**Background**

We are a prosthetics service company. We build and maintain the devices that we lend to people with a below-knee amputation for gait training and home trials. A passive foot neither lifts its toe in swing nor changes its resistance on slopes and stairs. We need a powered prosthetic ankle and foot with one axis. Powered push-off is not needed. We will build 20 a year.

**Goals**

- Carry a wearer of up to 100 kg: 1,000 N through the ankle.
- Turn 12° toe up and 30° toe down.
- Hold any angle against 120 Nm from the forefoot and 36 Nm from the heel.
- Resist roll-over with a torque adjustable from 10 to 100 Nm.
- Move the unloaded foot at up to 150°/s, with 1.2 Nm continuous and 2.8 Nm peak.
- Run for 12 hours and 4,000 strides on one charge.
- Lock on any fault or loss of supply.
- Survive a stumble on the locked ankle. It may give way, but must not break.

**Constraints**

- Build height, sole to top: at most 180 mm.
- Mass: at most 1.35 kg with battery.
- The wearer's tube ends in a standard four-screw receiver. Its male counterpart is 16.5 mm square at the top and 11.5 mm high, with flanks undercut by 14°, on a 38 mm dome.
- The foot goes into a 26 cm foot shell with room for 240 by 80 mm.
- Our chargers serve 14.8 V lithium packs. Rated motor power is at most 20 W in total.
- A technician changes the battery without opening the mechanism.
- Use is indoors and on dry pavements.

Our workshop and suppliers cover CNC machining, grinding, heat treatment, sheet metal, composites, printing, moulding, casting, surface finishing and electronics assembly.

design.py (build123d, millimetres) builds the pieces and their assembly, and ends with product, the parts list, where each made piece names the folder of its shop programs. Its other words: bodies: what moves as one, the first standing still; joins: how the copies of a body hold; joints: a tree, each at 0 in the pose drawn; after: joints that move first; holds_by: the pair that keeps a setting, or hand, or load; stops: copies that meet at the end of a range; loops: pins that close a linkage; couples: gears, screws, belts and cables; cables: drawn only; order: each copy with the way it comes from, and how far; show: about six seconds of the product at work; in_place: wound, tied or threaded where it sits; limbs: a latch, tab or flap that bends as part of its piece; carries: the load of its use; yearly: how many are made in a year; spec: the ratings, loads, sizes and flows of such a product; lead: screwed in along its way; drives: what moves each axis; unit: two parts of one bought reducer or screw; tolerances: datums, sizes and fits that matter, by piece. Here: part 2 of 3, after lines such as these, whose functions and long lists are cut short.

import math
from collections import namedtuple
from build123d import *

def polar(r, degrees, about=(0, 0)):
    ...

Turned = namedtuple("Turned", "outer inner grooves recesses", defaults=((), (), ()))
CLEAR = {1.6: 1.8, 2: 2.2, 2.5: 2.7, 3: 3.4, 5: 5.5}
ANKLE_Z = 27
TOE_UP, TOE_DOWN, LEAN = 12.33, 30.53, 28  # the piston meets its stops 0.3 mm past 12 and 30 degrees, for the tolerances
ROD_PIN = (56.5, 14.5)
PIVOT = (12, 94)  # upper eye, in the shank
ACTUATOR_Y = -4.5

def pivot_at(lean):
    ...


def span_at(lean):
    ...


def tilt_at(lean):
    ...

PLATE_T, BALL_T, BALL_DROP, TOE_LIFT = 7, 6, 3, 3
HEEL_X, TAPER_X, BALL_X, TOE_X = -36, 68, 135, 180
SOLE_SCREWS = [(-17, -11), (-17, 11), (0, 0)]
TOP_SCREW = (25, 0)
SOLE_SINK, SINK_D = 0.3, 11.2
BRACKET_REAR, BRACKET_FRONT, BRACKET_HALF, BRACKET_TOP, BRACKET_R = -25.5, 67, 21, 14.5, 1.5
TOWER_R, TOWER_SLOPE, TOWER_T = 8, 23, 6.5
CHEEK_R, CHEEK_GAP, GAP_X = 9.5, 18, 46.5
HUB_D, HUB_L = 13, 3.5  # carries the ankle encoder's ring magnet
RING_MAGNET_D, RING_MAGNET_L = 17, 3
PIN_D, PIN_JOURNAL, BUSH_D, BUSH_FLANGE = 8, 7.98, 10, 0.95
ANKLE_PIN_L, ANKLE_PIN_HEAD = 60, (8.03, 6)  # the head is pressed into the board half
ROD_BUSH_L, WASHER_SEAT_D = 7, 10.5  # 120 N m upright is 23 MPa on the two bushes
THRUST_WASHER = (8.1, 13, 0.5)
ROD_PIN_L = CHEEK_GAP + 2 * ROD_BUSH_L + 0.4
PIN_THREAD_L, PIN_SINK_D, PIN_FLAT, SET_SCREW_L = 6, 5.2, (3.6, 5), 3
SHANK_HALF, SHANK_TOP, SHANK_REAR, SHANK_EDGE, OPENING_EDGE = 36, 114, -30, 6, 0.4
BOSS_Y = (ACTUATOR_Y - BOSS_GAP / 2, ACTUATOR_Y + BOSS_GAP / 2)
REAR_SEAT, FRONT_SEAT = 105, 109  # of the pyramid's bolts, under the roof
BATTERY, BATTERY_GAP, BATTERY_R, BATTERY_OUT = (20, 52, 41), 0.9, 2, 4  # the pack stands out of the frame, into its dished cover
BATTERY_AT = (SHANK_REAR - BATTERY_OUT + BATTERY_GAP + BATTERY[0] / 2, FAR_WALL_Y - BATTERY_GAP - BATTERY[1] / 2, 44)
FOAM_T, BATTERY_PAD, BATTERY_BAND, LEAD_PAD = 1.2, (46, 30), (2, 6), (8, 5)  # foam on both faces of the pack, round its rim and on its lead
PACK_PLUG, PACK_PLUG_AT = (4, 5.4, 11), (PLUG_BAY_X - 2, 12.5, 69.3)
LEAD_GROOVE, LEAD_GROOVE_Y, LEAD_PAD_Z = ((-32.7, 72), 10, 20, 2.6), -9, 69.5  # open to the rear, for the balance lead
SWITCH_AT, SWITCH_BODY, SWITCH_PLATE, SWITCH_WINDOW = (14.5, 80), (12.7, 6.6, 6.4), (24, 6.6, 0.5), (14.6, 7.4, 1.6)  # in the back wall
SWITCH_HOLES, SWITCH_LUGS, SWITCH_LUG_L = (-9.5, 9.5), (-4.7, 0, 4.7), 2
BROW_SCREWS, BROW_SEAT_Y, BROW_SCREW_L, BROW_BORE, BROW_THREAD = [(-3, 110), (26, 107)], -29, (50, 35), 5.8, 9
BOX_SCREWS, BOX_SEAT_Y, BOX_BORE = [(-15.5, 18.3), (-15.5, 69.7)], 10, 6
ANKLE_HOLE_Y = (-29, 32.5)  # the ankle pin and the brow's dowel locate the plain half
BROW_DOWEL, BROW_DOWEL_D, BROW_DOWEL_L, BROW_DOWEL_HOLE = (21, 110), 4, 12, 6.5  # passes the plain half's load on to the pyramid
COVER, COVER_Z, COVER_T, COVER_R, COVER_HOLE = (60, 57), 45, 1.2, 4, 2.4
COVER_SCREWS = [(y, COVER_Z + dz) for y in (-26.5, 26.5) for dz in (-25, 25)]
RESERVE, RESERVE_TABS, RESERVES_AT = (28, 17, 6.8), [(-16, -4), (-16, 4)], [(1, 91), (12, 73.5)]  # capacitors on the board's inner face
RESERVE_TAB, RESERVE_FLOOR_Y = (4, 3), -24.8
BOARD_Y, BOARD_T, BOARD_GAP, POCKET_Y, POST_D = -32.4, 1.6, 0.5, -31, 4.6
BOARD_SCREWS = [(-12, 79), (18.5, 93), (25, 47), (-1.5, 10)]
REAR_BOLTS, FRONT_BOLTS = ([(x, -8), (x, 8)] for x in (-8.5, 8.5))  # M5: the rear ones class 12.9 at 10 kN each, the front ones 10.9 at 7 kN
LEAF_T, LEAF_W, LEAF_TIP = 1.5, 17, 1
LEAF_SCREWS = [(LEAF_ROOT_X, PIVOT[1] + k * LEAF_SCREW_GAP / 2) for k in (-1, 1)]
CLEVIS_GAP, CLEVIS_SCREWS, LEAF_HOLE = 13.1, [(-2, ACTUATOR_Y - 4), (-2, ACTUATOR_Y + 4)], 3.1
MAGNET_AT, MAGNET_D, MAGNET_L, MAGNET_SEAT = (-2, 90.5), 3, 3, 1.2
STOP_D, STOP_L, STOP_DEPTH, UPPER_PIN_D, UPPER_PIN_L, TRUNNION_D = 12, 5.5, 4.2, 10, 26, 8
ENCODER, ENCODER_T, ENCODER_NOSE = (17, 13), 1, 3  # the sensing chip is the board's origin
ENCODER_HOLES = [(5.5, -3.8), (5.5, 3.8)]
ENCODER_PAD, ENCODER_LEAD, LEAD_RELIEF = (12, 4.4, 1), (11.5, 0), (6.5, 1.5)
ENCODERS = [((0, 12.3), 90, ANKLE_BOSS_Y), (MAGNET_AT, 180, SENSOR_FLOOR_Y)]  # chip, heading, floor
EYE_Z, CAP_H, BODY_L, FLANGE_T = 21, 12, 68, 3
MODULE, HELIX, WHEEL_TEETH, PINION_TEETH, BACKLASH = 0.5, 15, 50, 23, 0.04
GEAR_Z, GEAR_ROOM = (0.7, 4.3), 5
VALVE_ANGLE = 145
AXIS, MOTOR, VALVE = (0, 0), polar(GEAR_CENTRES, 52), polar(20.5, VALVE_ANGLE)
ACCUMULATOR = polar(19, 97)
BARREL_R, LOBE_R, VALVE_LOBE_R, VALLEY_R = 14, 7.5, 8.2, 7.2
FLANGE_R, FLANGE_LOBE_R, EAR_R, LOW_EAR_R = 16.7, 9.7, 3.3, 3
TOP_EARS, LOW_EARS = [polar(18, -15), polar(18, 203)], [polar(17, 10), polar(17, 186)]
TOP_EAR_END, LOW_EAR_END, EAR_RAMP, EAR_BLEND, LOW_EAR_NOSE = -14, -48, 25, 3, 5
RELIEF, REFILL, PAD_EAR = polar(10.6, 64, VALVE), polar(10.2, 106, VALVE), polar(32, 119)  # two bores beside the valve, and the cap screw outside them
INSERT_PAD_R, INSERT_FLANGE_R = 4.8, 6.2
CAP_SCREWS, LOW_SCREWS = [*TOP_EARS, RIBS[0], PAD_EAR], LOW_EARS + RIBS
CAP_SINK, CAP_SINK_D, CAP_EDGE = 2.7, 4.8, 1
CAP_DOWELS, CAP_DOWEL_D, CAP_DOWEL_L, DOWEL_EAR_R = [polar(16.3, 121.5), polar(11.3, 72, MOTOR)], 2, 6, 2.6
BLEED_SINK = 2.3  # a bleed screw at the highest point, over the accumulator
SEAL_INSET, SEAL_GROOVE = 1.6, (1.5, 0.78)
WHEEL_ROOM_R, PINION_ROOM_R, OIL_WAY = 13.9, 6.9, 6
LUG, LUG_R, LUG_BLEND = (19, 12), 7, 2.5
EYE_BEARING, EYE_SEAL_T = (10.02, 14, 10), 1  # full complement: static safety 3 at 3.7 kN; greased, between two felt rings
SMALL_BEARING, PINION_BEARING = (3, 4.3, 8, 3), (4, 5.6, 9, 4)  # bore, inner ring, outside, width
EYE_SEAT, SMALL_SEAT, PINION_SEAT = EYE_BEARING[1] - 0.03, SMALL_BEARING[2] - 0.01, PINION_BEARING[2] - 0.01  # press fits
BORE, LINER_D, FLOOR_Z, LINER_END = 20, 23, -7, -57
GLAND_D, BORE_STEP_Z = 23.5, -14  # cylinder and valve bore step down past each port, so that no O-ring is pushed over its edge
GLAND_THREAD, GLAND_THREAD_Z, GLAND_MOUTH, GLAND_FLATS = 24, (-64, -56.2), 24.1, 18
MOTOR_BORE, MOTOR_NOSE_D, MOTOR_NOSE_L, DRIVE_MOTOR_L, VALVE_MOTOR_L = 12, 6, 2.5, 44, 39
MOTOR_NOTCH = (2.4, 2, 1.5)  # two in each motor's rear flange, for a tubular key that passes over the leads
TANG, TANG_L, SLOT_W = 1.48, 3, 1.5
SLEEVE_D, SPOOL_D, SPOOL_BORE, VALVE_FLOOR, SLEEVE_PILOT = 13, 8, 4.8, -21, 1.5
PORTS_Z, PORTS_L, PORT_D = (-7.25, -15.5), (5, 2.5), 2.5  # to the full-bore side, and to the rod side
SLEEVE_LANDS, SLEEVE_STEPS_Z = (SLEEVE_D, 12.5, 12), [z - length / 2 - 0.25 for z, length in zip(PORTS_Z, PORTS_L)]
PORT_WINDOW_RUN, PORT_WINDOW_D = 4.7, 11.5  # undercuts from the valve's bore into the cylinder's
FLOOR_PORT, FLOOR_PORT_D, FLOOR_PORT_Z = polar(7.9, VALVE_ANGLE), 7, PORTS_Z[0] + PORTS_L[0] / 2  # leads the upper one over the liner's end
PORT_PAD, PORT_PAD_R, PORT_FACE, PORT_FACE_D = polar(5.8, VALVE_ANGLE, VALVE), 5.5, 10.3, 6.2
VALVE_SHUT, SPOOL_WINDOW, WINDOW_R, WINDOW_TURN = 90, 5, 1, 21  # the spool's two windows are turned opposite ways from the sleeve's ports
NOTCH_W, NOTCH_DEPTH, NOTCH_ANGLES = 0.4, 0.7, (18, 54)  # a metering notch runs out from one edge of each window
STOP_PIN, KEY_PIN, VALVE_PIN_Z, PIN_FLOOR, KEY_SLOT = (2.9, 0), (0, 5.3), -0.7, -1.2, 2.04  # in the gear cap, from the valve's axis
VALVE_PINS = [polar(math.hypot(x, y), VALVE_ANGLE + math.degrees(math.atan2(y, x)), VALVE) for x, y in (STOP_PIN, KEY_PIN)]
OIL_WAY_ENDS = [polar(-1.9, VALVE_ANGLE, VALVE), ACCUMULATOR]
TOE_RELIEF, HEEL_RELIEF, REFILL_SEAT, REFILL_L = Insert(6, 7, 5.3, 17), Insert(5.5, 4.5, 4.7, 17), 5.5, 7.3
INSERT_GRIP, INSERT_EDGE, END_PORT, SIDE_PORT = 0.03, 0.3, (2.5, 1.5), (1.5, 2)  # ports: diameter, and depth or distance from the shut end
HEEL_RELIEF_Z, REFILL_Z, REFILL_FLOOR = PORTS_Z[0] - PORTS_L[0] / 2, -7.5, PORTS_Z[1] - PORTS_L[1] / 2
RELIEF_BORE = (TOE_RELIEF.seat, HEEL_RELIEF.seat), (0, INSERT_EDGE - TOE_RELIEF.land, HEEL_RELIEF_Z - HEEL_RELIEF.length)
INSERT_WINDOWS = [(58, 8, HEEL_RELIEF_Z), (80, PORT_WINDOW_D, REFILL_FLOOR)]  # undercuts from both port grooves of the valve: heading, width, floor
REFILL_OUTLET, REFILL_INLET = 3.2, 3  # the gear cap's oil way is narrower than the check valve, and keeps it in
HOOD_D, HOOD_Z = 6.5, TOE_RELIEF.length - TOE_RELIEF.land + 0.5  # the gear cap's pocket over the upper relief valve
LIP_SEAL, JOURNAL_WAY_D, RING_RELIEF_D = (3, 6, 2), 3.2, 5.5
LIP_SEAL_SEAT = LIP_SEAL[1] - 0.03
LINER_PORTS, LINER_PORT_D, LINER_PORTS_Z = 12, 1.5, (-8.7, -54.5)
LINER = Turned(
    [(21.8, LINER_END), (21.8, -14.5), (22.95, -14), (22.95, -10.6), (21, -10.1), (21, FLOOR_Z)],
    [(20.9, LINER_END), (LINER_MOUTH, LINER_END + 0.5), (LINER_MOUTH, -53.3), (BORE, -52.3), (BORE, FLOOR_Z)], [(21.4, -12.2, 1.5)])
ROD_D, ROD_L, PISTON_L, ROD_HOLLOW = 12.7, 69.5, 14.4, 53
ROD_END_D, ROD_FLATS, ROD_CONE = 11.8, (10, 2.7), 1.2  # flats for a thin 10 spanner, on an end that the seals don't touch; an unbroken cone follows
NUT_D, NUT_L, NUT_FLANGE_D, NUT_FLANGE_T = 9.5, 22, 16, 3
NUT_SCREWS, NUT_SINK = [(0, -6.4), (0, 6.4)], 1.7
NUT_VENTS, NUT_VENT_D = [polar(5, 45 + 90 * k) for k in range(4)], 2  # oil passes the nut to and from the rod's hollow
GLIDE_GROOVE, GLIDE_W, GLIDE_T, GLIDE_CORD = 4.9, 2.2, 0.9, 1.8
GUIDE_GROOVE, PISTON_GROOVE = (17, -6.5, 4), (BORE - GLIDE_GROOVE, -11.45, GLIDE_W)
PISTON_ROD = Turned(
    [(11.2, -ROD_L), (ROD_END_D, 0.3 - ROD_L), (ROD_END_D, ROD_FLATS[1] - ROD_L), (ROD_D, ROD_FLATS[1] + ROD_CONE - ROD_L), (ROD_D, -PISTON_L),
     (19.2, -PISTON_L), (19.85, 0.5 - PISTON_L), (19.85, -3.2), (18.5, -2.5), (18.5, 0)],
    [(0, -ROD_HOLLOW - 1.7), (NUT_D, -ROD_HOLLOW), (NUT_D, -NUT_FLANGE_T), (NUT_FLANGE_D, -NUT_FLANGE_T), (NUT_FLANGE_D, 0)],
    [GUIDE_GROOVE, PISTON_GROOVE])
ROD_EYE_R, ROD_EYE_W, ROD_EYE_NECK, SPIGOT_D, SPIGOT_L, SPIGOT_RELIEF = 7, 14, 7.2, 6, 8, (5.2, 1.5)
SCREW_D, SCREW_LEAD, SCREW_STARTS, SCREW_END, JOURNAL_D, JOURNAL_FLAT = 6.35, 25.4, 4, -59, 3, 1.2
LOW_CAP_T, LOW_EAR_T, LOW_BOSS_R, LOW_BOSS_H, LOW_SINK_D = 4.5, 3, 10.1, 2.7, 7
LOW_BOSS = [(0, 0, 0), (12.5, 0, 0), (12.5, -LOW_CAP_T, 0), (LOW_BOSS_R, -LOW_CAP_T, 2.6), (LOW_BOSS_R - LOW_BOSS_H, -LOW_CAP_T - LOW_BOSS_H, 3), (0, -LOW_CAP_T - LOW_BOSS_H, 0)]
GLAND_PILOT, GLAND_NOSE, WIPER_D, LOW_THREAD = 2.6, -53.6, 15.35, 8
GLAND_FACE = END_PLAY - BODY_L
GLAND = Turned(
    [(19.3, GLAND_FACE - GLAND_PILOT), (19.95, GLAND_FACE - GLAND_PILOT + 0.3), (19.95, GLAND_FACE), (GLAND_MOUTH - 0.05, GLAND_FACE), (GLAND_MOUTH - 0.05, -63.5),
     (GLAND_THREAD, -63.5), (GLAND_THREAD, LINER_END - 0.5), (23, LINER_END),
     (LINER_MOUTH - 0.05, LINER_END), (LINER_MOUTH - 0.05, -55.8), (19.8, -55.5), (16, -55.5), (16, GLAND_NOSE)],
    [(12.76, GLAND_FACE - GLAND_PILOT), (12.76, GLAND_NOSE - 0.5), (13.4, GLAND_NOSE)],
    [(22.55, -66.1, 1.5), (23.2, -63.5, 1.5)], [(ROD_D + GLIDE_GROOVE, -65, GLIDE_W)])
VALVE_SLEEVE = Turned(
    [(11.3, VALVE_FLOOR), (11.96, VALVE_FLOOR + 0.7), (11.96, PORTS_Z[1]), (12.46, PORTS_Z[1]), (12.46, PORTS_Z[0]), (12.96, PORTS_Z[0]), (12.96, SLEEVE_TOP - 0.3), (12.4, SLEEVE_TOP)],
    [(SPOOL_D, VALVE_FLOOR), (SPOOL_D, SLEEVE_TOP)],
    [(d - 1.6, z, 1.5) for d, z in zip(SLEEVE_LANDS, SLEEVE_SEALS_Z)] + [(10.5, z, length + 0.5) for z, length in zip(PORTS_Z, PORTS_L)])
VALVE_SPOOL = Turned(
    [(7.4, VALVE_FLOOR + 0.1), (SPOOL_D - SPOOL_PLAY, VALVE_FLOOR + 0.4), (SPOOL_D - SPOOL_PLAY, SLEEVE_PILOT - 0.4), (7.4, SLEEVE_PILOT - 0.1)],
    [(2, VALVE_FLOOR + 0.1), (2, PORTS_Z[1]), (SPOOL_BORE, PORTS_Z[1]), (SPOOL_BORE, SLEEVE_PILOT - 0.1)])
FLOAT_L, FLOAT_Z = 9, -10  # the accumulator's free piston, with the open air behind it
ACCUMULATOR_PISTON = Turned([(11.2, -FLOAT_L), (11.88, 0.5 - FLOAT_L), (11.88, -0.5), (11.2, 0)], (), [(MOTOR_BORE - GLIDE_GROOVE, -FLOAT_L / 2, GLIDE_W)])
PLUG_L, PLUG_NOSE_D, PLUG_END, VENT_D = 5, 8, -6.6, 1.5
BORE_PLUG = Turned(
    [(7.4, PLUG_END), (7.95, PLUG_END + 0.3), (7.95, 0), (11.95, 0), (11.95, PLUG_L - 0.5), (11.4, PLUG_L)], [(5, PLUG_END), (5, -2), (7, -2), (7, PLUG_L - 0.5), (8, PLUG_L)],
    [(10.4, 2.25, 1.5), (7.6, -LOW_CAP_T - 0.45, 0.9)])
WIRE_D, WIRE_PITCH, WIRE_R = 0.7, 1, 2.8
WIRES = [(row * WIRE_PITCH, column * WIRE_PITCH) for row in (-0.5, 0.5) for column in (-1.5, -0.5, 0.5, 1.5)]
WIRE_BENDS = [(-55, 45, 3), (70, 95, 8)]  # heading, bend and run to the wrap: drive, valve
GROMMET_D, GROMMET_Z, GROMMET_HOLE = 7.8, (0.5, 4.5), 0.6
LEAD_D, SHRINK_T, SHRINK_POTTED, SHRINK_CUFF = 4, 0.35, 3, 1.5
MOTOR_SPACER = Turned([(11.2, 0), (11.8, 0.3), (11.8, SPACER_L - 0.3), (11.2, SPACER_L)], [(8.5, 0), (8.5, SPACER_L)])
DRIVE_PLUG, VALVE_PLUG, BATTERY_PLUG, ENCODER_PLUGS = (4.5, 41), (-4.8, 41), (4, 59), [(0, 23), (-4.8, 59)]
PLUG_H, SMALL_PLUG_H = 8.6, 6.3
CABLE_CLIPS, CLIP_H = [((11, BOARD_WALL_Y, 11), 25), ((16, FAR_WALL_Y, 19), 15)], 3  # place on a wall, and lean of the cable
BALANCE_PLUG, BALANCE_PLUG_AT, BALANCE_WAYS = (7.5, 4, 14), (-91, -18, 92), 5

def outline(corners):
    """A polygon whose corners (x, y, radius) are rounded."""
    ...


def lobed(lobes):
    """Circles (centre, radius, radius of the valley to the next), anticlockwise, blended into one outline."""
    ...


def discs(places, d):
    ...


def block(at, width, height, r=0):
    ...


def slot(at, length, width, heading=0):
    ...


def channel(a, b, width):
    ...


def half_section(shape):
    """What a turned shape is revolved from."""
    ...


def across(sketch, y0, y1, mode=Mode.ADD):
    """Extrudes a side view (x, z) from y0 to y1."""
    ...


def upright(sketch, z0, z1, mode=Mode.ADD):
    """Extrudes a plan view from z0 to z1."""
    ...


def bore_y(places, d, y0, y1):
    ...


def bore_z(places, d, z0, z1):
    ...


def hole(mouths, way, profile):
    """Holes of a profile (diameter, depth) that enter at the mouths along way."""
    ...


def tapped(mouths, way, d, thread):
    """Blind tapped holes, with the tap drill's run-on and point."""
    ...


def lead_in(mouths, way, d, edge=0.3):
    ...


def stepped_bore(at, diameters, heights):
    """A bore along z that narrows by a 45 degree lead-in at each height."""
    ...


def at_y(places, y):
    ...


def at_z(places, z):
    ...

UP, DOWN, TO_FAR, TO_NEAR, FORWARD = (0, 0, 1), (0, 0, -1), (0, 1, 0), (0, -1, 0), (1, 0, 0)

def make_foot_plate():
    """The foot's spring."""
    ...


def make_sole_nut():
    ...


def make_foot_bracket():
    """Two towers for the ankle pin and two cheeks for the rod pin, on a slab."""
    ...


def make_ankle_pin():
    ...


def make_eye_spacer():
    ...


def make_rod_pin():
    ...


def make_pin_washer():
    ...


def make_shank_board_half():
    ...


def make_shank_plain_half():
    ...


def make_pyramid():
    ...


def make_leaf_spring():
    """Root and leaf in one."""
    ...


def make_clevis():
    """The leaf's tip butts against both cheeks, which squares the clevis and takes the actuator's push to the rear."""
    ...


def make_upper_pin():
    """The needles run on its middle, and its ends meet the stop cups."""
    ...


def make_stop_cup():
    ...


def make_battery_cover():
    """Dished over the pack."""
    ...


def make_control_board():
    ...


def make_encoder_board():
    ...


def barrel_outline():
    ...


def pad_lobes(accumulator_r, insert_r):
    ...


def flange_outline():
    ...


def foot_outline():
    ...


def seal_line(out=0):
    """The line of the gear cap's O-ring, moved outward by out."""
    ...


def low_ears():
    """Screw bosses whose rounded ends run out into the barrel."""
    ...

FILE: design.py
def round_ear(at):
    """A screw boss under the flange, whose ball end blends into the barrel."""
    r, nose = math.hypot(*at), TOP_EAR_END + EAR_R
    plan, barrel = slot((r / 2, 0), r + 2 * EAR_R, 2 * EAR_R), BARREL_R - 0.02
    with BuildPart() as boss:
        upright(plan, -FLANGE_T, nose)
        revolve(Plane.XY.offset(nose) * (plan & block((0, -r), 4 * r, 2 * r)), Axis((0, 0, nose), FORWARD), 180)
        upright(discs([AXIS], 2 * barrel), -FLANGE_T, 2 * TOP_EAR_END)
        fillet([e for e in boss.edges() if abs(math.hypot((e @ 0.5).X, (e @ 0.5).Y) - barrel) < 0.01 and TOP_EAR_END - 0.1 < (e @ 0.5).Z < -FLANGE_T - 0.1], EAR_BLEND)
    return Rot(0, 0, math.degrees(math.atan2(at[1], at[0]))) * boss.part


def port_mouths():
    return [(*polar(PORT_FACE, VALVE_ANGLE, VALVE), z) for z in PORTS_Z]


def make_actuator_body():
    """Cylinder with three lobes: drive motor in front, accumulator, valve and its motor behind."""
    outward, inward = (*polar(1, VALVE_ANGLE), 0), (*polar(-1, VALVE_ANGLE), 0)
    with BuildPart() as body:
        upright(barrel_outline(), -FLANGE_T, -BODY_L)
        upright(flange_outline(), 0, -FLANGE_T)
        add([round_ear(at) for at in TOP_EARS])
        add(low_ears())
        upright(lobed([(VALVE, VALVE_LOBE_R, VALLEY_R), *pad_lobes(LOBE_R, INSERT_PAD_R)]), -FLANGE_T, PORTS_Z[1] - 4)
        upright(seal_line(SEAL_GROOVE[0] / 2) - seal_line(-SEAL_GROOVE[0] / 2), 0, -SEAL_GROOVE[1], Mode.SUBTRACT)
        # cylinder, and the screw's bearing and seal; the web between them takes the seal's 250 N
        stepped_bore(AXIS, (GLAND_D, LINER_D), (-BODY_L, BORE_STEP_Z, FLOOR_Z))
        bore_z([AXIS], GLAND_MOUTH, -BODY_L, GLAND_THREAD_Z[0])
        bore_z([AXIS], GLAND_THREAD, *GLAND_THREAD_Z)
        bore_z([AXIS], SMALL_SEAT, 0, -SMALL_BEARING[3])
        bore_z([AXIS], RING_RELIEF_D, 0, -SMALL_BEARING[3] - 0.3)
        bore_z([AXIS], LIP_SEAL_SEAT, FLOOR_Z, FLOOR_Z + LIP_SEAL[2])
        lead_in([(0, 0, FLOOR_Z)], UP, LIP_SEAL_SEAT)
        bore_z([AXIS], JOURNAL_WAY_D, 0, FLOOR_Z)
        # drive motor, and the pinion's bearing
        bore_z([MOTOR], MOTOR_BORE, FLOOR_Z, -BODY_L)
        bore_z([MOTOR], PINION_SEAT, 0, -PINION_BEARING[3])
        bore_z([MOTOR], 7.5, 0, -PINION_BEARING[3] - 0.3)
        # valve, its motor, and the accumulator
        stepped_bore(VALVE, SLEEVE_LANDS, (0, *SLEEVE_STEPS_Z, VALVE_FLOOR))
        bore_z([VALVE], MOTOR_BORE, VALVE_FLOOR - MOTOR_NOSE_L, -BODY_L)
        bore_z([MOTOR, VALVE], MOTOR_NOSE_D, 0, -BODY_L)
        bore_z([ACCUMULATOR], MOTOR_BORE, 0, -BODY_L)
        # fill and bleed ports, and the oil ways from the valve to the cylinder
        hole(port_mouths(), inward, [(3, 0), (3, PORT_FACE)])
        window = slot(polar(-PORT_WINDOW_RUN / 2, VALVE_ANGLE, VALVE), PORT_WINDOW_RUN + PORT_WINDOW_D, PORT_WINDOW_D, VALVE_ANGLE)
        for z, length in zip(PORTS_Z, PORTS_L):
            upright(window, z - length / 2, z + length / 2, Mode.SUBTRACT)
        bore_z([FLOOR_PORT], FLOOR_PORT_D, FLOOR_Z, FLOOR_PORT_Z)
        hole(port_mouths(), outward, [(PORT_FACE_D, 0), (PORT_FACE_D, 3)])
        tapped(at_z(CAP_SCREWS, 0), DOWN, 2.5, 7.5)
        tapped(at_z(LOW_SCREWS, -BODY_L), UP, 2.5, LOW_THREAD)
        bore_z(CAP_DOWELS, CAP_DOWEL_D, 0, -CAP_DOWEL_L / 2 - 0.5)
        lead_in([(0, 0, -BODY_L)], UP, GLAND_MOUTH)
        lead_in(at_z([MOTOR, VALVE, ACCUMULATOR], -BODY_L), UP, MOTOR_BORE)
        # seats of the relief and refill valves, and their oil ways
        stepped_bore(RELIEF, *RELIEF_BORE)
        bore_z([REFILL], REFILL_SEAT, 0, REFILL_Z)
        bore_z([REFILL], REFILL_OUTLET, REFILL_Z, REFILL_FLOOR)
        for heading, width, floor in INSERT_WINDOWS:
            upright(channel(VALVE, polar(PORT_WINDOW_RUN, heading, VALVE), width), floor, floor + PORT_D, Mode.SUBTRACT)
        for at, d in ((AXIS, SMALL_SEAT), (MOTOR, PINION_SEAT), (VALVE, SLEEVE_D), (RELIEF, TOE_RELIEF.seat), (REFILL, REFILL_SEAT)):
            lead_in(at_z([at], 0), DOWN, d)
    return body.part


def make_gear_cap():
    foot = LUG[0] / 2 + LUG_BLEND + 0.5
    lug = [(foot, CAP_H - 1, 0), (foot, CAP_H, 0), (LUG[0] / 2, CAP_H, LUG_BLEND), (LUG[0] / 2, EYE_Z + LUG[0] / 2, LUG_R)]
    with BuildPart() as cap:
        upright(flange_outline(), 0, CAP_H)
        fillet(cap.faces().sort_by(Axis.Z)[-1].edges(), CAP_EDGE)
        across(outline(lug + [(-x, z, r) for x, z, r in lug[::-1]]), -LUG[1] / 2, LUG[1] / 2)
        bore_y([(0, EYE_Z)], EYE_SEAT, -LUG[1], LUG[1])
        lead_in([(0, -LUG[1] / 2, EYE_Z)], TO_FAR, EYE_SEAT)
        bore_z([AXIS], 2 * WHEEL_ROOM_R, 0, GEAR_ROOM)
        bore_z([MOTOR], 2 * PINION_ROOM_R, 0, GEAR_ROOM)
        for x, y in OIL_WAY_ENDS:  # the flooded gear room joins the spool's bore to the accumulator
            upright(slot((x / 2, y / 2), math.hypot(x, y) + OIL_WAY, OIL_WAY, math.degrees(math.atan2(y, x))), 0, GEAR_ROOM, Mode.SUBTRACT)
        for end, width in ((ACCUMULATOR, OIL_WAY), (REFILL, REFILL_INLET)):
            upright(channel(RELIEF, end, width), 0, GEAR_ROOM, Mode.SUBTRACT)
        bore_z([RELIEF], HOOD_D, 0, HOOD_Z)
        bore_z([VALVE], SLEEVE_D, 0, SLEEVE_PILOT)
        bore_z([AXIS, MOTOR], SMALL_SEAT, 0, GEAR_ROOM + SMALL_BEARING[3])
        bore_z([AXIS, MOTOR], RING_RELIEF_D, 0, GEAR_ROOM + SMALL_BEARING[3] + 0.6)
        lead_in(at_z([AXIS, MOTOR], GEAR_ROOM), UP, SMALL_SEAT)
        bore_z(CAP_DOWELS, CAP_DOWEL_D, 0, CAP_DOWEL_L / 2 + 1)
        bore_z(VALVE_PINS, CAP_DOWEL_D, 0, VALVE_PIN_Z + CAP_DOWEL_L + 0.5)
        hole(at_z([ACCUMULATOR], CAP_H), DOWN, [(PORT_FACE_D, 0), (PORT_FACE_D, BLEED_SINK), (3, BLEED_SINK), (3, CAP_H)])
        bore_z(CAP_SCREWS, CLEAR[2.5], 0, CAP_H)
        bore_z(CAP_SCREWS, CAP_SINK_D, CAP_H - CAP_SINK, CAP_H)
    return cap.part


def make_lower_cap():
    """Covers the gland, and traps the wiper and both bore plugs. Its origin is in the face that meets the body."""
    with BuildPart() as cap:
        upright(foot_outline(), 0, -LOW_CAP_T)
        fillet(cap.faces().sort_by(Axis.Z)[0].edges(), CAP_EDGE)
        revolve(Plane.XZ * outline(LOW_BOSS))
        hole([(0, 0, 0)], DOWN, [(BORE + 0.6, 0), (BORE, 0.3), (BORE, GLAND_PILOT), (WIPER_D, GLAND_PILOT), (WIPER_D, GLAND_PILOT + 2), (13, GLAND_PILOT + 2), (13, 10)])
        bore_z([MOTOR, VALVE], PLUG_NOSE_D, 0, -LOW_CAP_T)
        bore_z([ACCUMULATOR], VENT_D, 0, -LOW_CAP_T)
        bore_z(LOW_SCREWS, CLEAR[2.5], 0, -LOW_CAP_T)
        bore_z(LOW_SCREWS, LOW_SINK_D, -LOW_EAR_T, -LOW_CAP_T)
    return cap.part


def radial_holes(count, d, z, r):
    for k in range(count):
        hole([(0, 0, z)], (*polar(1, 360 * k / count), 0), [(d, 0), (d, r)])


def make_cylinder_liner():
    """Oil leaves by a ring of ports at each end, and returns along the relieved outside."""
    with BuildPart() as liner:
        revolve(half_section(LINER))
        for z in LINER_PORTS_Z:
            radial_holes(LINER_PORTS, LINER_PORT_D, z, LINER_D)
    return liner.part


def make_gland():
    with BuildPart() as gland:
        revolve(half_section(GLAND))
        with BuildSketch(Plane.XY.offset(GLAND_FACE)):
            Circle(GLAND_MOUTH / 2)
            RegularPolygon(GLAND_FLATS / 2, 6, major_radius=False, mode=Mode.SUBTRACT)
        extrude(amount=-GLAND_PILOT, mode=Mode.SUBTRACT)
    return gland.part


def make_piston_rod():
    with BuildPart() as rod:
        revolve(half_section(PISTON_ROD))
        tapped([(0, 0, -ROD_L)], UP, SPIGOT_D, SPIGOT_L + 1.5)
        tapped(at_z(NUT_SCREWS, -NUT_FLANGE_T), DOWN, 1.6, 3.5)
        upright(discs([AXIS], BORE) - block(AXIS, 2 * BORE, ROD_FLATS[0]), -ROD_L, ROD_FLATS[1] - ROD_L, Mode.SUBTRACT)  # spanner flats
    return rod.part


def rod_eye_stem():
    tip, relief = ROD_EYE_NECK + SPIGOT_L, ROD_EYE_NECK + SPIGOT_RELIEF[1]
    return Turned([(ROD_D, 0), (ROD_D, ROD_EYE_NECK), (SPIGOT_D, ROD_EYE_NECK), (SPIGOT_D, tip - 0.4), (SPIGOT_RELIEF[0], tip)],
                  (), [(SPIGOT_RELIEF[0], (ROD_EYE_NECK + relief) / 2, SPIGOT_RELIEF[1])])


def make_rod_eye():
    with BuildPart() as eye:
        revolve(half_section(rod_eye_stem()))
        across(discs([AXIS], 2 * ROD_EYE_R), -ROD_EYE_W / 2, ROD_EYE_W / 2)
        bore_y([AXIS], PIN_D, -ROD_EYE_W, ROD_EYE_W)
        for side in (-1, 1):
            lead_in([(0, side * ROD_EYE_W / 2, 0)], (0, -side, 0), PIN_D)
        hole([(0, 0, 0)], FORWARD, [(3, 0), (3, ROD_EYE_R + 1)])
    return eye.part


def pitch_radius(teeth):
    return MODULE * teeth / 2 / math.cos(math.radians(HELIX))


def helical_teeth(teeth, hand):
    """A rim of involute teeth; at the middle of its face one tooth points along +x."""
    pitch, pressure = pitch_radius(teeth), math.atan(math.tan(math.radians(20)) / math.cos(math.radians(HELIX)))
    base, root, tip = pitch * math.cos(pressure), pitch - 1.25 * MODULE, pitch + MODULE

    def half(r):
        roll = math.acos(min(base / r, 1))
        return math.degrees(math.pi / 2 / teeth - BACKLASH / 2 / pitch + math.tan(pressure) - pressure - math.tan(roll) + roll)

    width = GEAR_Z[1] - GEAR_Z[0]
    twist = hand * math.degrees(width * math.tan(math.radians(HELIX)) / pitch)
    with BuildSketch(Plane.XY.offset(GEAR_Z[0])) as section:
        with BuildLine():
            for k in range(teeth):
                middle = 360 * k / teeth - twist / 2
                rising, falling = ([polar(r, middle + way * half(r)) for r in (root, pitch, tip)] for way in (-1, 1))
                ThreePointArc(*rising)
                Line(rising[-1], falling[-1])
                ThreePointArc(*falling[::-1])
                Line(falling[0], polar(root, middle + 360 / teeth - half(root)))
        make_face()
    return Solid.extrude_linear_with_rotation(section.sketch.face(), (0, 0, GEAR_Z[0]), (0, 0, width), twist)


def wheel_blank():
    tip, hub = 2 * (pitch_radius(WHEEL_TEETH) + MODULE), SMALL_BEARING[1] - 0.1
    return Turned([(hub, 0.03), (hub, GEAR_Z[0]), (tip, GEAR_Z[0]), (tip, GEAR_Z[1]), (hub, GEAR_Z[1]), (hub, GEAR_ROOM - 0.03)])


def d_bore():
    return discs([AXIS], JOURNAL_D + 0.02) - block((JOURNAL_FLAT + 1.02, 0), 2, 4)


def make_gear_wheel():
    hub = wheel_blank().outer
    with BuildPart() as wheel:
        add(helical_teeth(WHEEL_TEETH, 1))
        upright(discs([AXIS], hub[0][0]), hub[0][1], hub[-1][1])
        upright(d_bore(), 0, GEAR_ROOM, Mode.SUBTRACT)
    return wheel.part


def pinion_shaft(rim):
    low, high = -PINION_BEARING[3], GEAR_ROOM + SMALL_BEARING[3]
    return Turned([(3.4, low), (4, low + 0.3), (4, 0.03), (5.4, 0.03), (5.4, GEAR_Z[0]), (rim, GEAR_Z[0]), (rim, GEAR_Z[1]), (4.2, GEAR_Z[1]),
                   (4.2, GEAR_ROOM - 0.03), (JOURNAL_D, GEAR_ROOM - 0.03), (JOURNAL_D, high - 0.3), (2.4, high)])


def make_pinion():
    """Cut on its shaft, whose slot takes the gearmotor's tang."""
    with BuildPart() as pinion:
        revolve(half_section(pinion_shaft(8)))
        add(helical_teeth(PINION_TEETH, -1))
        upright(block(AXIS, 10, SLOT_W), -PINION_BEARING[3], FLOOR_Z + MOTOR_NOSE_L + TANG_L + 0.2, Mode.SUBTRACT)
    return pinion.part


def make_valve_sleeve():
    with BuildPart() as sleeve:
        revolve(half_section(VALVE_SLEEVE))
        extrude(Plane.YZ * slot((0, PORTS_Z[0]), PORTS_L[0], PORT_D, 90), SLEEVE_D, both=True, mode=Mode.SUBTRACT)
        radial_holes(2, PORT_D, PORTS_Z[1], SLEEVE_D)
        upright(block(KEY_PIN, KEY_SLOT, 4), PIN_FLOOR, SLEEVE_PILOT, Mode.SUBTRACT)
    return sleeve.part


def notch_floor(hand, turn):
    """Three points of a metering notch's floor, from inside the window to just past its run-out."""
    first, last = NOTCH_ANGLES
    return [polar(SPOOL_D / 2 - NOTCH_DEPTH * (last - a) / (last - first), turn - hand * a) for a in (0, last / 2 + 3, last + 6)]


def make_valve_spool():
    """Each chamber reaches the hollow, and so the accumulator, by a window of its own; opposed ports put no side load on the spool.

    Turned forward it throttles the full-bore side (toe up), turned back the rod side (toe down), while the chamber that fills stays open.
    At either stop both are shut."""
    with BuildPart() as spool:
        revolve(half_section(VALVE_SPOOL))
        for z, length, hand in zip(PORTS_Z, PORTS_L, (1, -1)):
            extrude(Rot(0, 0, hand * WINDOW_TURN) * (Plane.YZ * block((0, z), SPOOL_WINDOW, length, WINDOW_R)), SPOOL_D, both=True, mode=Mode.SUBTRACT)
            with BuildSketch(Plane.XY.offset(z)):
                for turn in (0, 180):
                    floor = notch_floor(hand, turn)
                    with BuildLine():
                        ThreePointArc(*floor)
                        Polyline(floor[-1], *[(2 * x, 2 * y) for x, y in floor[::-1]], floor[0])
                    make_face()
            extrude(amount=NOTCH_W / 2, both=True, mode=Mode.SUBTRACT)
        upright(block(((SPOOL_D - CAP_DOWEL_D) / 2, 0), SPOOL_D, SPOOL_D), PIN_FLOOR, SLEEVE_PILOT, Mode.SUBTRACT)  # this step meets the stop pin both ways
        upright(block(AXIS, 10, SLOT_W), VALVE_FLOOR, VALVE_FLOOR + TANG_L + 0.2, Mode.SUBTRACT)
    return spool.part


def make_accumulator_piston():
    with BuildPart() as piston:
        revolve(half_section(ACCUMULATOR_PISTON))
    return piston.part

def make_bore_plug():
    """Shuts a motor's bore, and takes the grommet and the potting of its wires."""
    with BuildPart() as plug:
        revolve(half_section(BORE_PLUG))
    return plug.part


def make_motor_spacer():
    with BuildPart() as spacer:
        revolve(half_section(MOTOR_SPACER))
    return spacer.part


# ---- Bought parts
HEADS = {1.6: (3, 1.5), 2: (3.8, 1.5), 2.5: (4.5, 2), 3: (5.5, 2.5), 5: (8.5, 4)}  # ISO 4762 head and key


def screw(d, length, head, key, socket):
    """A shank below z = 0 and a head profile, with a hexagon socket."""
    with BuildPart() as part:
        revolve(half_section(Turned([(0.76 * d, -length), (d, 0.12 * d - length), *head])))
        with BuildSketch(Plane.XY.offset(head[-1][1])):
            RegularPolygon(key / 2, 6, major_radius=False)
        extrude(amount=-socket, mode=Mode.SUBTRACT)
    return part.part


def make_cap_screw(d, length):
    head, key = HEADS[d]
    return screw(d, length, [(d, 0), (head, 0), (head, 0.9 * d), (0.91 * head, d)], key, 0.55 * d)


def make_sunk_screw(d, length):
    return screw(d, length, [(d, -0.62 * d), (2.24 * d, 0)], {3: 2, 5: 3}[d], 0.4 * d)


def make_button_screw(d, length):
    return screw(d, length, [(d, 0), (1.9 * d, 0), (1.9 * d, 0.08 * d), (1.73 * d, 0.22 * d), (0.87 * d, 0.55 * d)], {3: 2, 5: 3}[d], d / 3)


def make_set_screw():
    return screw(3, SET_SCREW_L, [(3, 0)], 1.5, 1.2)


def make_ring(bore, d, width):
    with BuildPart() as ring:
        upright(discs([AXIS], d), 0, width)
        bore_z([AXIS], bore, 0, width)
    return ring.part


def make_guide_ring():
    with BuildPart() as ring:
        add(make_ring(GUIDE_GROOVE[0], BORE - 0.05, GUIDE_GROOVE[2] - 0.1))
        upright(block((BORE / 2, 0), BORE, 1), 0, GUIDE_GROOVE[2], Mode.SUBTRACT)
    return ring.part


def make_circlip():
    ears = [polar(5.5, side * 20) for side in (-1, 1)]
    with BuildPart() as clip:
        upright(discs([AXIS], 10.4) + discs(ears, 2.8), 0, 0.8)
        bore_z([AXIS], BORE_PLUG.grooves[1][0], 0, 0.8)
        bore_z(ears, 1.2, 0, 0.8)
        upright(block((5, 0), 10, 1.2), 0, 0.8, Mode.SUBTRACT)
    return clip.part


def make_bearing(bore, between, d, width):
    return make_ring(bore, between, width), make_ring(between + 0.2, d, width)


def make_dowel(d, length):
    with BuildPart() as dowel:
        upright(discs([AXIS], d), 0, length)
        chamfer(dowel.edges().filter_by(GeomType.CIRCLE), max(0.2, 0.06 * d))
    return dowel.part


def make_o_ring(bore, cord):
    with BuildPart() as ring:
        Torus((bore + cord) / 2, cord / 2)
    return ring.part


def make_cap_seal():
    """A 1 mm O-ring, as it lies in its groove."""
    line = seal_line().face().outer_wire()
    with BuildPart() as seal:
        with BuildSketch(Plane(line @ 0, z_dir=line % 0)):
            Circle(0.5)
        sweep(path=line)
    return seal.part


def make_lined_bush(length, flange=0):
    collar = [(flange, -BUSH_FLANGE), (flange, 0)] if flange else []
    outer = [*collar, (BUSH_D, 0), (BUSH_D, length - 0.4), (BUSH_D - 0.4, length)]
    with BuildPart() as bush:
        revolve(half_section(Turned(outer, [(PIN_D + 0.02, outer[0][1]), (PIN_D + 0.02, length)])))
    return bush.part


def make_glide_ring(bore):
    with BuildPart() as ring:
        upright(discs([AXIS], bore + 2 * GLIDE_T) - discs([AXIS], bore), 0.05 - GLIDE_W / 2, GLIDE_W / 2 - 0.05)
    return ring.part


def insert_land(seat, length):
    d = seat + INSERT_GRIP
    return [(d - 2 * INSERT_EDGE, 0), (d, INSERT_EDGE), (d, length)]


def make_relief_valve(valve):
    """Sold set and tested, with a port in the land's end and four in the spring housing."""
    housing = [(valve.housing, valve.land + 2 * INSERT_EDGE), (valve.housing, valve.length - INSERT_EDGE), (valve.housing - 2 * INSERT_EDGE, valve.length)]
    with BuildPart() as cartridge:
        revolve(half_section(Turned(insert_land(valve.seat, valve.land) + housing)))
        bore_z([AXIS], END_PORT[0], 0, END_PORT[1])
        for angle in range(0, 360, 90):
            hole([(*polar(valve.housing / 2, angle), valve.length - SIDE_PORT[1])], (*polar(-1, angle), 0), [(SIDE_PORT[0], 0), (SIDE_PORT[0], 1)])
    return cartridge.part


def make_refill_valve():
    """A port in each end."""
    land = insert_land(REFILL_SEAT, REFILL_L - INSERT_EDGE)
    with BuildPart() as cartridge:
        revolve(half_section(Turned([*land, (land[0][0], REFILL_L)])))
        bore_z([AXIS], END_PORT[0], 0, END_PORT[1])
        bore_z([AXIS], END_PORT[0], REFILL_L, REFILL_L - END_PORT[1])
    return cartridge.part


def make_grommet():
    with BuildPart() as grommet:
        upright(discs([AXIS], GROMMET_D), *GROMMET_Z)
        bore_z(WIRES, GROMMET_HOLE, *GROMMET_Z)
    return grommet.part


def round_wires(wall):
    return block(AXIS, WIRE_PITCH + WIRE_D + 2 * wall, 3 * WIRE_PITCH + WIRE_D + 2 * wall, WIRE_D / 2 + wall)


def make_potting():
    """Poured onto the grommet with the rod end up. It seals each wire, and the plug's step keys it."""
    with BuildPart() as resin:
        revolve(half_section(Turned([*BORE_PLUG.inner[:3], (BORE_PLUG.inner[2][0], GROMMET_Z[0])])))
        bore_z(WIRES, WIRE_D, PLUG_END, GROMMET_Z[0])
        upright(round_wires(SHRINK_T), PLUG_END, PLUG_END + SHRINK_POTTED, Mode.SUBTRACT)
    return resin.part


def wrap_start(bend, run):
    return Pos(WIRE_R, 0, 0) * Rot(0, -bend, 0) * Pos(-WIRE_R, 0, -run)


def make_lead_sleeve(bend, run):
    """Strain relief: shrunk onto the wires and the wrap's end, and set in the potting."""
    wall, end = round_wires(SHRINK_T) - round_wires(0), Plane(wrap_start(bend, run))
    cuff = discs([AXIS], LEAD_D + 2 * SHRINK_T)
    with BuildPart() as sleeve:
        upright(wall, 0, SHRINK_POTTED)
        revolve(wall, Axis((WIRE_R, 0, 0), TO_NEAR), bend)
        extrude(end * wall, run, dir=end.z_dir)
        extrude(end * (cuff - round_wires(0)), SHRINK_T, dir=end.z_dir)
        extrude(end * (cuff - discs([AXIS], LEAD_D)), SHRINK_CUFF, dir=-end.z_dir)
    return sleeve.part


def make_cable_clip():
    centre = [(0, CLIP_H)]
    with BuildPart() as clip:
        upright(block(AXIS, 8, 8, 1), 0, 0.6)
        across(discs(centre, 5.6) - discs(centre, 4) - block((0, CLIP_H + 2), 3, 4), -2.5, 2.5)
    return clip.part


def make_motor_case(length):
    with BuildPart() as case:
        revolve(half_section(Turned([(11.9, -length), (11.9, -0.3), (11.3, 0), (MOTOR_NOSE_D, 0), (MOTOR_NOSE_D, MOTOR_NOSE_L)],
                                    [(0, -5), (3.06, -5), (3.06, MOTOR_NOSE_L)], [(11.4, 26 - length, 0.4)])))
        for side in (-1, 1):
            upright(block((side * (MOTOR_BORE - MOTOR_NOTCH[0]) / 2, 0), *MOTOR_NOTCH[:2]), -length, MOTOR_NOTCH[2] - length, Mode.SUBTRACT)
    return case.part


def make_motor_shaft():
    with BuildPart() as shaft:
        upright(discs([AXIS], JOURNAL_D), -4.95, MOTOR_NOSE_L)
        upright(discs([AXIS], JOURNAL_D) & block(AXIS, 4, TANG), MOTOR_NOSE_L, MOTOR_NOSE_L + TANG_L)
    return shaft.part


def make_lead_screw():
    """Rolled high-helix stock, sold with its journal machined: a cone leads it through the seal, and the flat has polished edges and a ramp."""
    length, top = FLOOR_Z - 0.2 - SCREW_END, GEAR_ROOM + SMALL_BEARING[3]
    with BuildSketch(Plane.XY.offset(SCREW_END)) as section:
        Circle(SCREW_D / 2)
        with PolarLocations(SCREW_D / 2, SCREW_STARTS):
            Circle(1, mode=Mode.SUBTRACT)
    with BuildPart() as part:
        add(Solid.extrude_linear_with_rotation(section.sketch.face(), (0, 0, SCREW_END), (0, 0, length), 360 * length / SCREW_LEAD))
        revolve(half_section(Turned([(JOURNAL_D, SCREW_END + length), (JOURNAL_D, top - 0.9), (2.3, top)])))
        across(outline([(JOURNAL_FLAT, 0, 0), (JOURNAL_FLAT + 0.4, -1.2, 0), (JOURNAL_FLAT + 0.4, top, 0), (JOURNAL_FLAT, top, 0)]), -2, 2, Mode.SUBTRACT)
    return part.part


def make_lead_nut():
    with BuildPart() as nut:
        revolve(half_section(Turned([(NUT_D - 0.1, -NUT_L), (NUT_D - 0.1, -NUT_FLANGE_T), (NUT_FLANGE_D - 0.1, -NUT_FLANGE_T), (NUT_FLANGE_D - 0.1, -0.1)],
                                    [(SCREW_D + 0.1, -NUT_L), (SCREW_D + 0.1, -0.1)])))
        bore_z(NUT_SCREWS, CLEAR[1.6], 0, -NUT_FLANGE_T)
        bore_z(NUT_SCREWS, 3.4, 0, -NUT_SINK)
        bore_z(NUT_VENTS, NUT_VENT_D, 0, -NUT_L)
    return nut.part


def make_battery():
    with BuildPart() as pack:
        across(block(AXIS, BATTERY[0], BATTERY[2], BATTERY_R), -BATTERY[1] / 2, BATTERY[1] / 2)
    return pack.part


def make_foam_pad(length, width):
    with BuildPart() as pad:
        upright(block(AXIS, length, width, 1), 0, FOAM_T)
    return pad.part


def make_battery_band():
    with BuildPart() as band:
        with BuildSketch(Plane.YZ.offset(BATTERY_BAND[0])):
            RectangleRounded(BATTERY[1] + 2 * FOAM_T, BATTERY[2] + 2 * FOAM_T, FOAM_T)
            Rectangle(*BATTERY[1:], mode=Mode.SUBTRACT)
        extrude(amount=BATTERY_BAND[1])
    return band.part


def make_reserve_capacitor():
    with BuildPart() as capacitor:
        upright(block(AXIS, *RESERVE[:2], 1), 0, RESERVE[2])
        for at in RESERVE_TABS:
            upright(block(at, *RESERVE_TAB), 0, 0.3)
    return capacitor.part


def make_plug(ways, pitch, depth, height):
    """A keyed plug in its upright socket."""
    length = (ways + 1) * pitch
    with BuildPart() as plug:
        upright(block(AXIS, length + pitch, depth), 0, 0.75 * height)
        upright(block(AXIS, length, 0.8 * depth), 0, height)
        upright(block((0, 0.4 * depth), pitch, 0.2 * depth), 0, height)
    return plug.part


def make_pack_plug():
    """A plug in its socket, along z."""
    depth, width, length = PACK_PLUG
    with BuildPart() as plug:
        upright(block(AXIS, depth, width), length / 2, 3 - length / 2)
        upright(block(AXIS, depth - 1, width - 1), 0, -length / 2)
    return plug.part


def make_power_switch():
    """Its slotted slider lies sunk in the plate, and takes a tool to move."""
    with BuildPart() as switch:
        upright(block(AXIS, *SWITCH_PLATE[:2], 1), 0, SWITCH_PLATE[2])
        upright(block(AXIS, *SWITCH_BODY[:2]), 0, -SWITCH_BODY[2])
        upright(block(AXIS, 8, 4, 0.5), 0, SWITCH_PLATE[2], Mode.SUBTRACT)
        upright(block((-1.5, 0), 0.8, 3), 0, -1.2, Mode.SUBTRACT)
        for x in SWITCH_LUGS:
            upright(block((x, 0), 0.8, 2), -SWITCH_BODY[2], -SWITCH_BODY[2] - SWITCH_LUG_L)
        bore_z([(x, 0) for x in SWITCH_HOLES], CLEAR[2], 0, SWITCH_PLATE[2])
    return switch.part


def balance_wires():
    return [2.5 * (k - (BALANCE_WAYS - 1) / 2) for k in range(BALANCE_WAYS)]


def make_balance_plug():
    length, depth, height = BALANCE_PLUG
    with BuildPart() as plug:
        Box(length, depth, height)
        with Locations((length / 2 - 0.4, 0, 0)):
            Box(0.8, depth + 0.8, height + 1.4)
        with Locations(*[(1.8 - length / 2, -depth / 2, z) for z in balance_wires()]):
            Box(1.8, 2, 1, mode=Mode.SUBTRACT)
        with Locations(*[(-length / 2, 0.5, z) for z in balance_wires()]):
            Box(6, 0.9, 0.9, mode=Mode.SUBTRACT)
    return plug.part


# ---- Places
def facing(at, way, x=None):
    return Location(Plane(at, x_dir=x, z_dir=way))


FOOT = Pos(HEEL_X, 0, 0) * Rot(0, -math.degrees(math.atan2(BALL_DROP + 0.05, BALL_X - HEEL_X)), 0) * Pos(-HEEL_X, 0, 0)  # on heel and ball
SHANK = FOOT * Location((0, 0, ANKLE_Z), (0, -LEAN, 0))
CYLINDER = FOOT * Location((pivot_at(LEAN)[0], ACTUATOR_Y, pivot_at(LEAN)[1]), (0, -tilt_at(LEAN), 0)) * Pos(0, 0, -EYE_Z)
ROD_EYE = CYLINDER * Pos(0, 0, EYE_Z - span_at(LEAN))
PISTON = ROD_EYE * Pos(0, 0, ROD_EYE_NECK + ROD_L)
MESH = math.degrees(math.atan2(MOTOR[1], MOTOR[0]))
SCREW = CYLINDER * Rot(0, 0, MESH)
DRIVE = CYLINDER * Pos(*MOTOR) * Rot(0, 0, MESH + 180 + 180 / PINION_TEETH)
SPOOL = CYLINDER * Pos(*VALVE) * Rot(0, 0, VALVE_ANGLE)
FLOAT = CYLINDER * Pos(*ACCUMULATOR, FLOAT_Z)
PLUGS = [CYLINDER * Pos(*at, -BODY_L) for at in (MOTOR, VALVE)]
PORTS = [CYLINDER * facing(at, (*polar(1, VALVE_ANGLE), 0)) for at in port_mouths()] + [CYLINDER * Pos(*ACCUMULATOR, CAP_H - BLEED_SINK)]
POTS = [place * Rot(0, 0, heading) for place, (heading, _, _) in zip(PLUGS, WIRE_BENDS)]
WIRE_EXITS = [place * Pos(0, 0, PLUG_END) for place in POTS]
WRAPS = [place * wrap_start(bend, run) for place, (_, bend, run) in zip(WIRE_EXITS, WIRE_BENDS)]
CLIPS = [SHANK * Location(at, (0, -lean, 0)) * facing((0, 0, 0), (0, -at[1], 0), FORWARD) for at, lean in CABLE_CLIPS]
UPPER_EYE = CYLINDER * facing((0, 0, EYE_Z), TO_FAR)
BOARD = SHANK * facing((0, BOARD_Y, 0), TO_NEAR, FORWARD)
SENSORS = [SHANK * facing((x, floor - ENCODER_PAD[2], z), TO_NEAR, FORWARD) * Rot(0, 0, heading) for (x, z), heading, floor in ENCODERS]
REAR = SHANK * facing((SHANK_REAR, 0, COVER_Z), (-1, 0, 0), TO_NEAR)
PACK = SHANK * Pos(*BATTERY_AT)
PACK_SOCKET = SHANK * facing(PACK_PLUG_AT, TO_NEAR, FORWARD)
SWITCH = SHANK * facing((SHANK_REAR, *SWITCH_AT), (-1, 0, 0), TO_NEAR)
CHEEKS = [FOOT * facing((ROD_PIN[0], ACTUATOR_Y + side * CHEEK_GAP / 2, ROD_PIN[1]), (0, side, 0)) for side in (-1, 1)]
PIN_ENDS = [ROD_EYE * facing((0, side * ROD_PIN_L / 2, 0), (0, side, 0)) for side in (-1, 1)]


def socket(at, along=UP):
    return SHANK * facing((at[0], BOARD_Y, at[1]), TO_FAR, along)


if __name__ == "__main__":
    ankle_bush, rod_bush, thrust_washer = make_lined_bush(TOWER_T, 15), make_lined_bush(ROD_BUSH_L), make_ring(*THRUST_WASHER)
    eye_spacer, pin_washer, stop_cup, small_dowel = make_eye_spacer(), make_pin_washer(), make_stop_cup(), make_dowel(CAP_DOWEL_D, CAP_DOWEL_L)
    encoder_board, bore_plug, motor_shaft, grommet, battery_pad = make_encoder_board(), make_bore_plug(), make_motor_shaft(), make_grommet(), make_foam_pad(*BATTERY_PAD)
    small_inner, small_outer = make_bearing(*SMALL_BEARING)
    pinion_inner, pinion_outer = make_bearing(*PINION_BEARING)
    small_seats = [SCREW * Pos(0, 0, -SMALL_BEARING[3]), SCREW * Pos(0, 0, GEAR_ROOM), DRIVE * Pos(0, 0, GEAR_ROOM)]
    sole_screw, pin_screw, fill_plug = make_sunk_screw(5, 14), make_sunk_screw(3, 6), make_button_screw(3, 4)
    large_screw, front_bolt = make_cap_screw(5, 14), make_button_screw(5, 10)
    small_screw, nut_screw, cap_screw, low_screw = make_cap_screw(2, 5), make_cap_screw(1.6, 4), make_cap_screw(2.5, 16), make_cap_screw(2.5, 10)
    box_screw, leaf_screw, clevis_screw = make_cap_screw(3, 16), make_cap_screw(3, 25), make_cap_screw(3, 6)
    eye_seal, shim, plug_washer, circlip = make_ring(UPPER_PIN_D, EYE_BEARING[1], EYE_SEAL_T), make_ring(10.05, 16, 0.5), make_ring(3.1, 5.7, 0.5), make_circlip()
    plug_seal, potting, reserve_capacitor = make_o_ring(10, 1), make_potting(), make_reserve_capacitor()
    motor_connector, encoder_connector, cable_clip = make_plug(8, 2, 5, PLUG_H), make_plug(6, 1, 3, SMALL_PLUG_H), make_cable_clip()
    assembly = Compound(children=[
        FOOT * make_foot_plate(),  # Foot plate-1
        FOOT * make_foot_bracket(),  # Foot bracket-1
        FOOT * Pos(*TOP_SCREW, SOLE_SINK) * make_sole_nut(),  # Sole nut-1
        FOOT * Pos(*TOP_SCREW, BRACKET_TOP) * large_screw,  # Bracket screw-1
        *[FOOT * Pos(*at, SOLE_SINK) * Rot(180, 0, 0) * sole_screw for at in SOLE_SCREWS],  # Sole screw
        FOOT * facing((0, -BRACKET_HALF, ANKLE_Z), TO_FAR) * ankle_bush,  # Ankle bush-1
        FOOT * facing((0, BRACKET_HALF + HUB_L, ANKLE_Z), TO_NEAR) * ankle_bush,  # Ankle bush-2
        FOOT * facing((0, BRACKET_HALF, ANKLE_Z), TO_FAR) * make_ring(HUB_D + 0.1, RING_MAGNET_D, RING_MAGNET_L),  # Ankle magnet-1
        *[place * Location((0, 0, ROD_BUSH_L), (180, 0, 0)) * rod_bush for place in CHEEKS],  # Rod bush
        *[place * Rot(180, 0, 0) * thrust_washer for place in CHEEKS],  # Thrust washer
        *[place * Location((0, 0, -THRUST_WASHER[2]), (180, 0, 0)) * eye_spacer for place in CHEEKS],  # Eye spacer
        SHANK * make_shank_board_half(),  # Shank board half-1
        SHANK * make_shank_plain_half(),  # Shank plain half-1
        SHANK * Pos(0, 0, SHANK_TOP) * make_pyramid(),  # Pyramid-1
        *[SHANK * facing(at, DOWN) * large_screw for at in at_z(REAR_BOLTS, REAR_SEAT)],  # Rear dome bolt
        *[SHANK * facing(at, DOWN) * front_bolt for at in at_z(FRONT_BOLTS, FRONT_SEAT)],  # Front dome bolt
        SHANK * facing((0, (sum(ANKLE_HOLE_Y) - ANKLE_PIN_L) / 2, 0), TO_FAR) * make_ankle_pin(),  # Ankle pin-1
        SHANK * facing((BROW_DOWEL[0], -BROW_DOWEL_L / 2, BROW_DOWEL[1]), TO_FAR) * make_dowel(BROW_DOWEL_D, BROW_DOWEL_L),  # Brow dowel-1
        SHANK * facing(at_y(BROW_SCREWS, BROW_SEAT_Y)[0], TO_NEAR) * make_cap_screw(3, BROW_SCREW_L[0]),  # Pyramid screw-1
        SHANK * facing(at_y(BROW_SCREWS, BROW_SEAT_Y)[1], TO_NEAR) * make_cap_screw(3, BROW_SCREW_L[1]),  # Brow screw-1
        *[SHANK * facing(at, TO_FAR) * box_screw for at in at_y(BOX_SCREWS, BOX_SEAT_Y)],  # Frame screw
        *[SHANK * facing((PIVOT[0], y, PIVOT[1]), way) * stop_cup for y, way in zip(BOSS_Y, (TO_FAR, TO_NEAR))],  # Stop cup
        SHANK * make_leaf_spring(),  # Leaf spring-1
        *[SHANK * facing(at, TO_FAR) * leaf_screw for at in at_y(LEAF_SCREWS, ACTUATOR_Y + LEAF_W / 2)],  # Root screw
        SHANK * make_clevis(),  # Clevis-1
        *[SHANK * Pos(*at, PIVOT[1] + LEAF_T / 2) * clevis_screw for at in CLEVIS_SCREWS],  # Clevis screw
        SHANK * facing((MAGNET_AT[0], ACTUATOR_Y + LEAF_W / 2 - MAGNET_SEAT, MAGNET_AT[1]), TO_FAR) * make_dowel(MAGNET_D, MAGNET_L),  # Clevis magnet-1
        UPPER_EYE * make_upper_pin(),  # Upper pin-1
        *[UPPER_EYE * Pos(0, 0, z) * shim for z in (-LUG[1] / 2 - 0.5, LUG[1] / 2)],  # Eye shim
        *[UPPER_EYE * Pos(0, 0, z) * eye_seal for z in (-LUG[1] / 2, LUG[1] / 2 - EYE_SEAL_T)],  # Felt ring
        UPPER_EYE * Pos(0, 0, -EYE_BEARING[2] / 2) * make_ring(*EYE_BEARING),  # Eye bearing-1
        BOARD * make_control_board(),  # Control board-1
        *[BOARD * Pos(*at, BOARD_T) * small_screw for at in BOARD_SCREWS],  # Board screw
        *[socket(at) * motor_connector for at in (DRIVE_PLUG, VALVE_PLUG)],  # Motor connector
        *[socket(at, along) * encoder_connector for at, along in zip(ENCODER_PLUGS, (FORWARD, UP))],  # Encoder connector
        socket(BATTERY_PLUG) * make_plug(2, 2, 5, PLUG_H),  # Battery connector-1
        *[socket(at, FORWARD) * reserve_capacitor for at in RESERVES_AT],  # Reserve capacitor
        *[place * encoder_board for place in SENSORS],  # Encoder board
        *[place * Pos(*at, ENCODER_T) * small_screw for place in SENSORS for at in ENCODER_HOLES],  # Encoder screw
        PACK * make_battery(),  # Battery-1
        *[PACK * facing((side * BATTERY[0] / 2, 0, 0), (side, 0, 0), TO_NEAR) * battery_pad for side in (-1, 1)],  # Battery pad
        PACK * make_battery_band(),  # Foam band-1
        SHANK * facing((SHANK_REAR, LEAD_GROOVE_Y / 2, LEAD_PAD_Z), FORWARD, TO_NEAR) * make_foam_pad(*LEAD_PAD),  # Lead pad-1
        REAR * make_battery_cover(),  # Battery cover-1
        *[SHANK * facing((SHANK_REAR - COVER_T, y, z), (-1, 0, 0)) * small_screw for y, z in COVER_SCREWS],  # Cover screw
        FOOT * Pos(*BALANCE_PLUG_AT) * make_balance_plug(),  # Balance plug-1
        PACK_SOCKET * make_pack_plug(),  # Pack plug-1
        SWITCH * make_power_switch(),  # Power switch-1
        *[SWITCH * Pos(x, 0, SWITCH_PLATE[2]) * small_screw for x in SWITCH_HOLES],  # Switch screw
        CYLINDER * make_actuator_body(),  # Actuator body-1
        CYLINDER * make_gear_cap(),  # Gear cap-1
        CYLINDER * Pos(0, 0, -SEAL_GROOVE[1] / 2) * make_cap_seal(),  # Cap seal-1
        *[CYLINDER * Pos(*at, -CAP_DOWEL_L / 2) * small_dowel for at in CAP_DOWELS],  # Cap dowel
        *[CYLINDER * Pos(*at, VALVE_PIN_Z) * small_dowel for at in VALVE_PINS],  # Valve pin
        *[CYLINDER * Pos(*at, CAP_H - CAP_SINK) * cap_screw for at in CAP_SCREWS],  # Gear cap screw
        CYLINDER * Pos(0, 0, -BODY_L) * make_lower_cap(),  # Lower cap-1
        *[CYLINDER * Pos(*at, -BODY_L - LOW_EAR_T) * Rot(180, 0, 0) * low_screw for at in LOW_SCREWS],  # Lower cap screw
        CYLINDER * Rot(0, 0, VALVE_ANGLE) * make_cylinder_liner(),  # Cylinder liner-1
        CYLINDER * make_gland(),  # Gland-1
        CYLINDER * Pos(0, 0, LINER.grooves[0][1]) * make_o_ring(21, 1),  # Liner seal-1
        CYLINDER * Pos(0, 0, GLAND.grooves[0][1]) * make_o_ring(22.5, 1),  # Gland seal-1
        CYLINDER * Pos(0, 0, GLAND.recesses[0][1]) * make_o_ring(14, GLIDE_CORD),  # Rod seal-1
        CYLINDER * Pos(0, 0, GLAND.recesses[0][1]) * make_glide_ring(ROD_D),  # Rod glide ring-1
        CYLINDER * Pos(0, 0, -BODY_L - GLAND_PILOT - 2) * make_ring(ROD_D, WIPER_D, 2),  # Rod wiper-1
        PISTON * make_piston_rod(),  # Piston rod-1
        PISTON * Pos(0, 0, GUIDE_GROOVE[1] - 1.95) * make_guide_ring(),  # Guide ring-1
        PISTON * Pos(0, 0, PISTON_GROOVE[1]) * make_o_ring(15, GLIDE_CORD),  # Piston seal-1
        PISTON * Pos(0, 0, PISTON_GROOVE[1]) * make_glide_ring(BORE - 2 * GLIDE_T),  # Piston glide ring-1
        PISTON * make_lead_nut(),  # Lead nut-1
        *[PISTON * Pos(*at, -NUT_SINK) * nut_screw for at in NUT_SCREWS],  # Flange screw
        ROD_EYE * make_rod_eye(),  # Rod eye-1
        ROD_EYE * facing((PIN_FLAT[0] + SET_SCREW_L, 0, 0), FORWARD) * make_set_screw(),  # Set screw-1
        ROD_EYE * facing((0, -ROD_PIN_L / 2, 0), TO_FAR, FORWARD) * make_rod_pin(),  # Rod pin-1
        *[place * pin_washer for place in PIN_ENDS],  # Pin washer
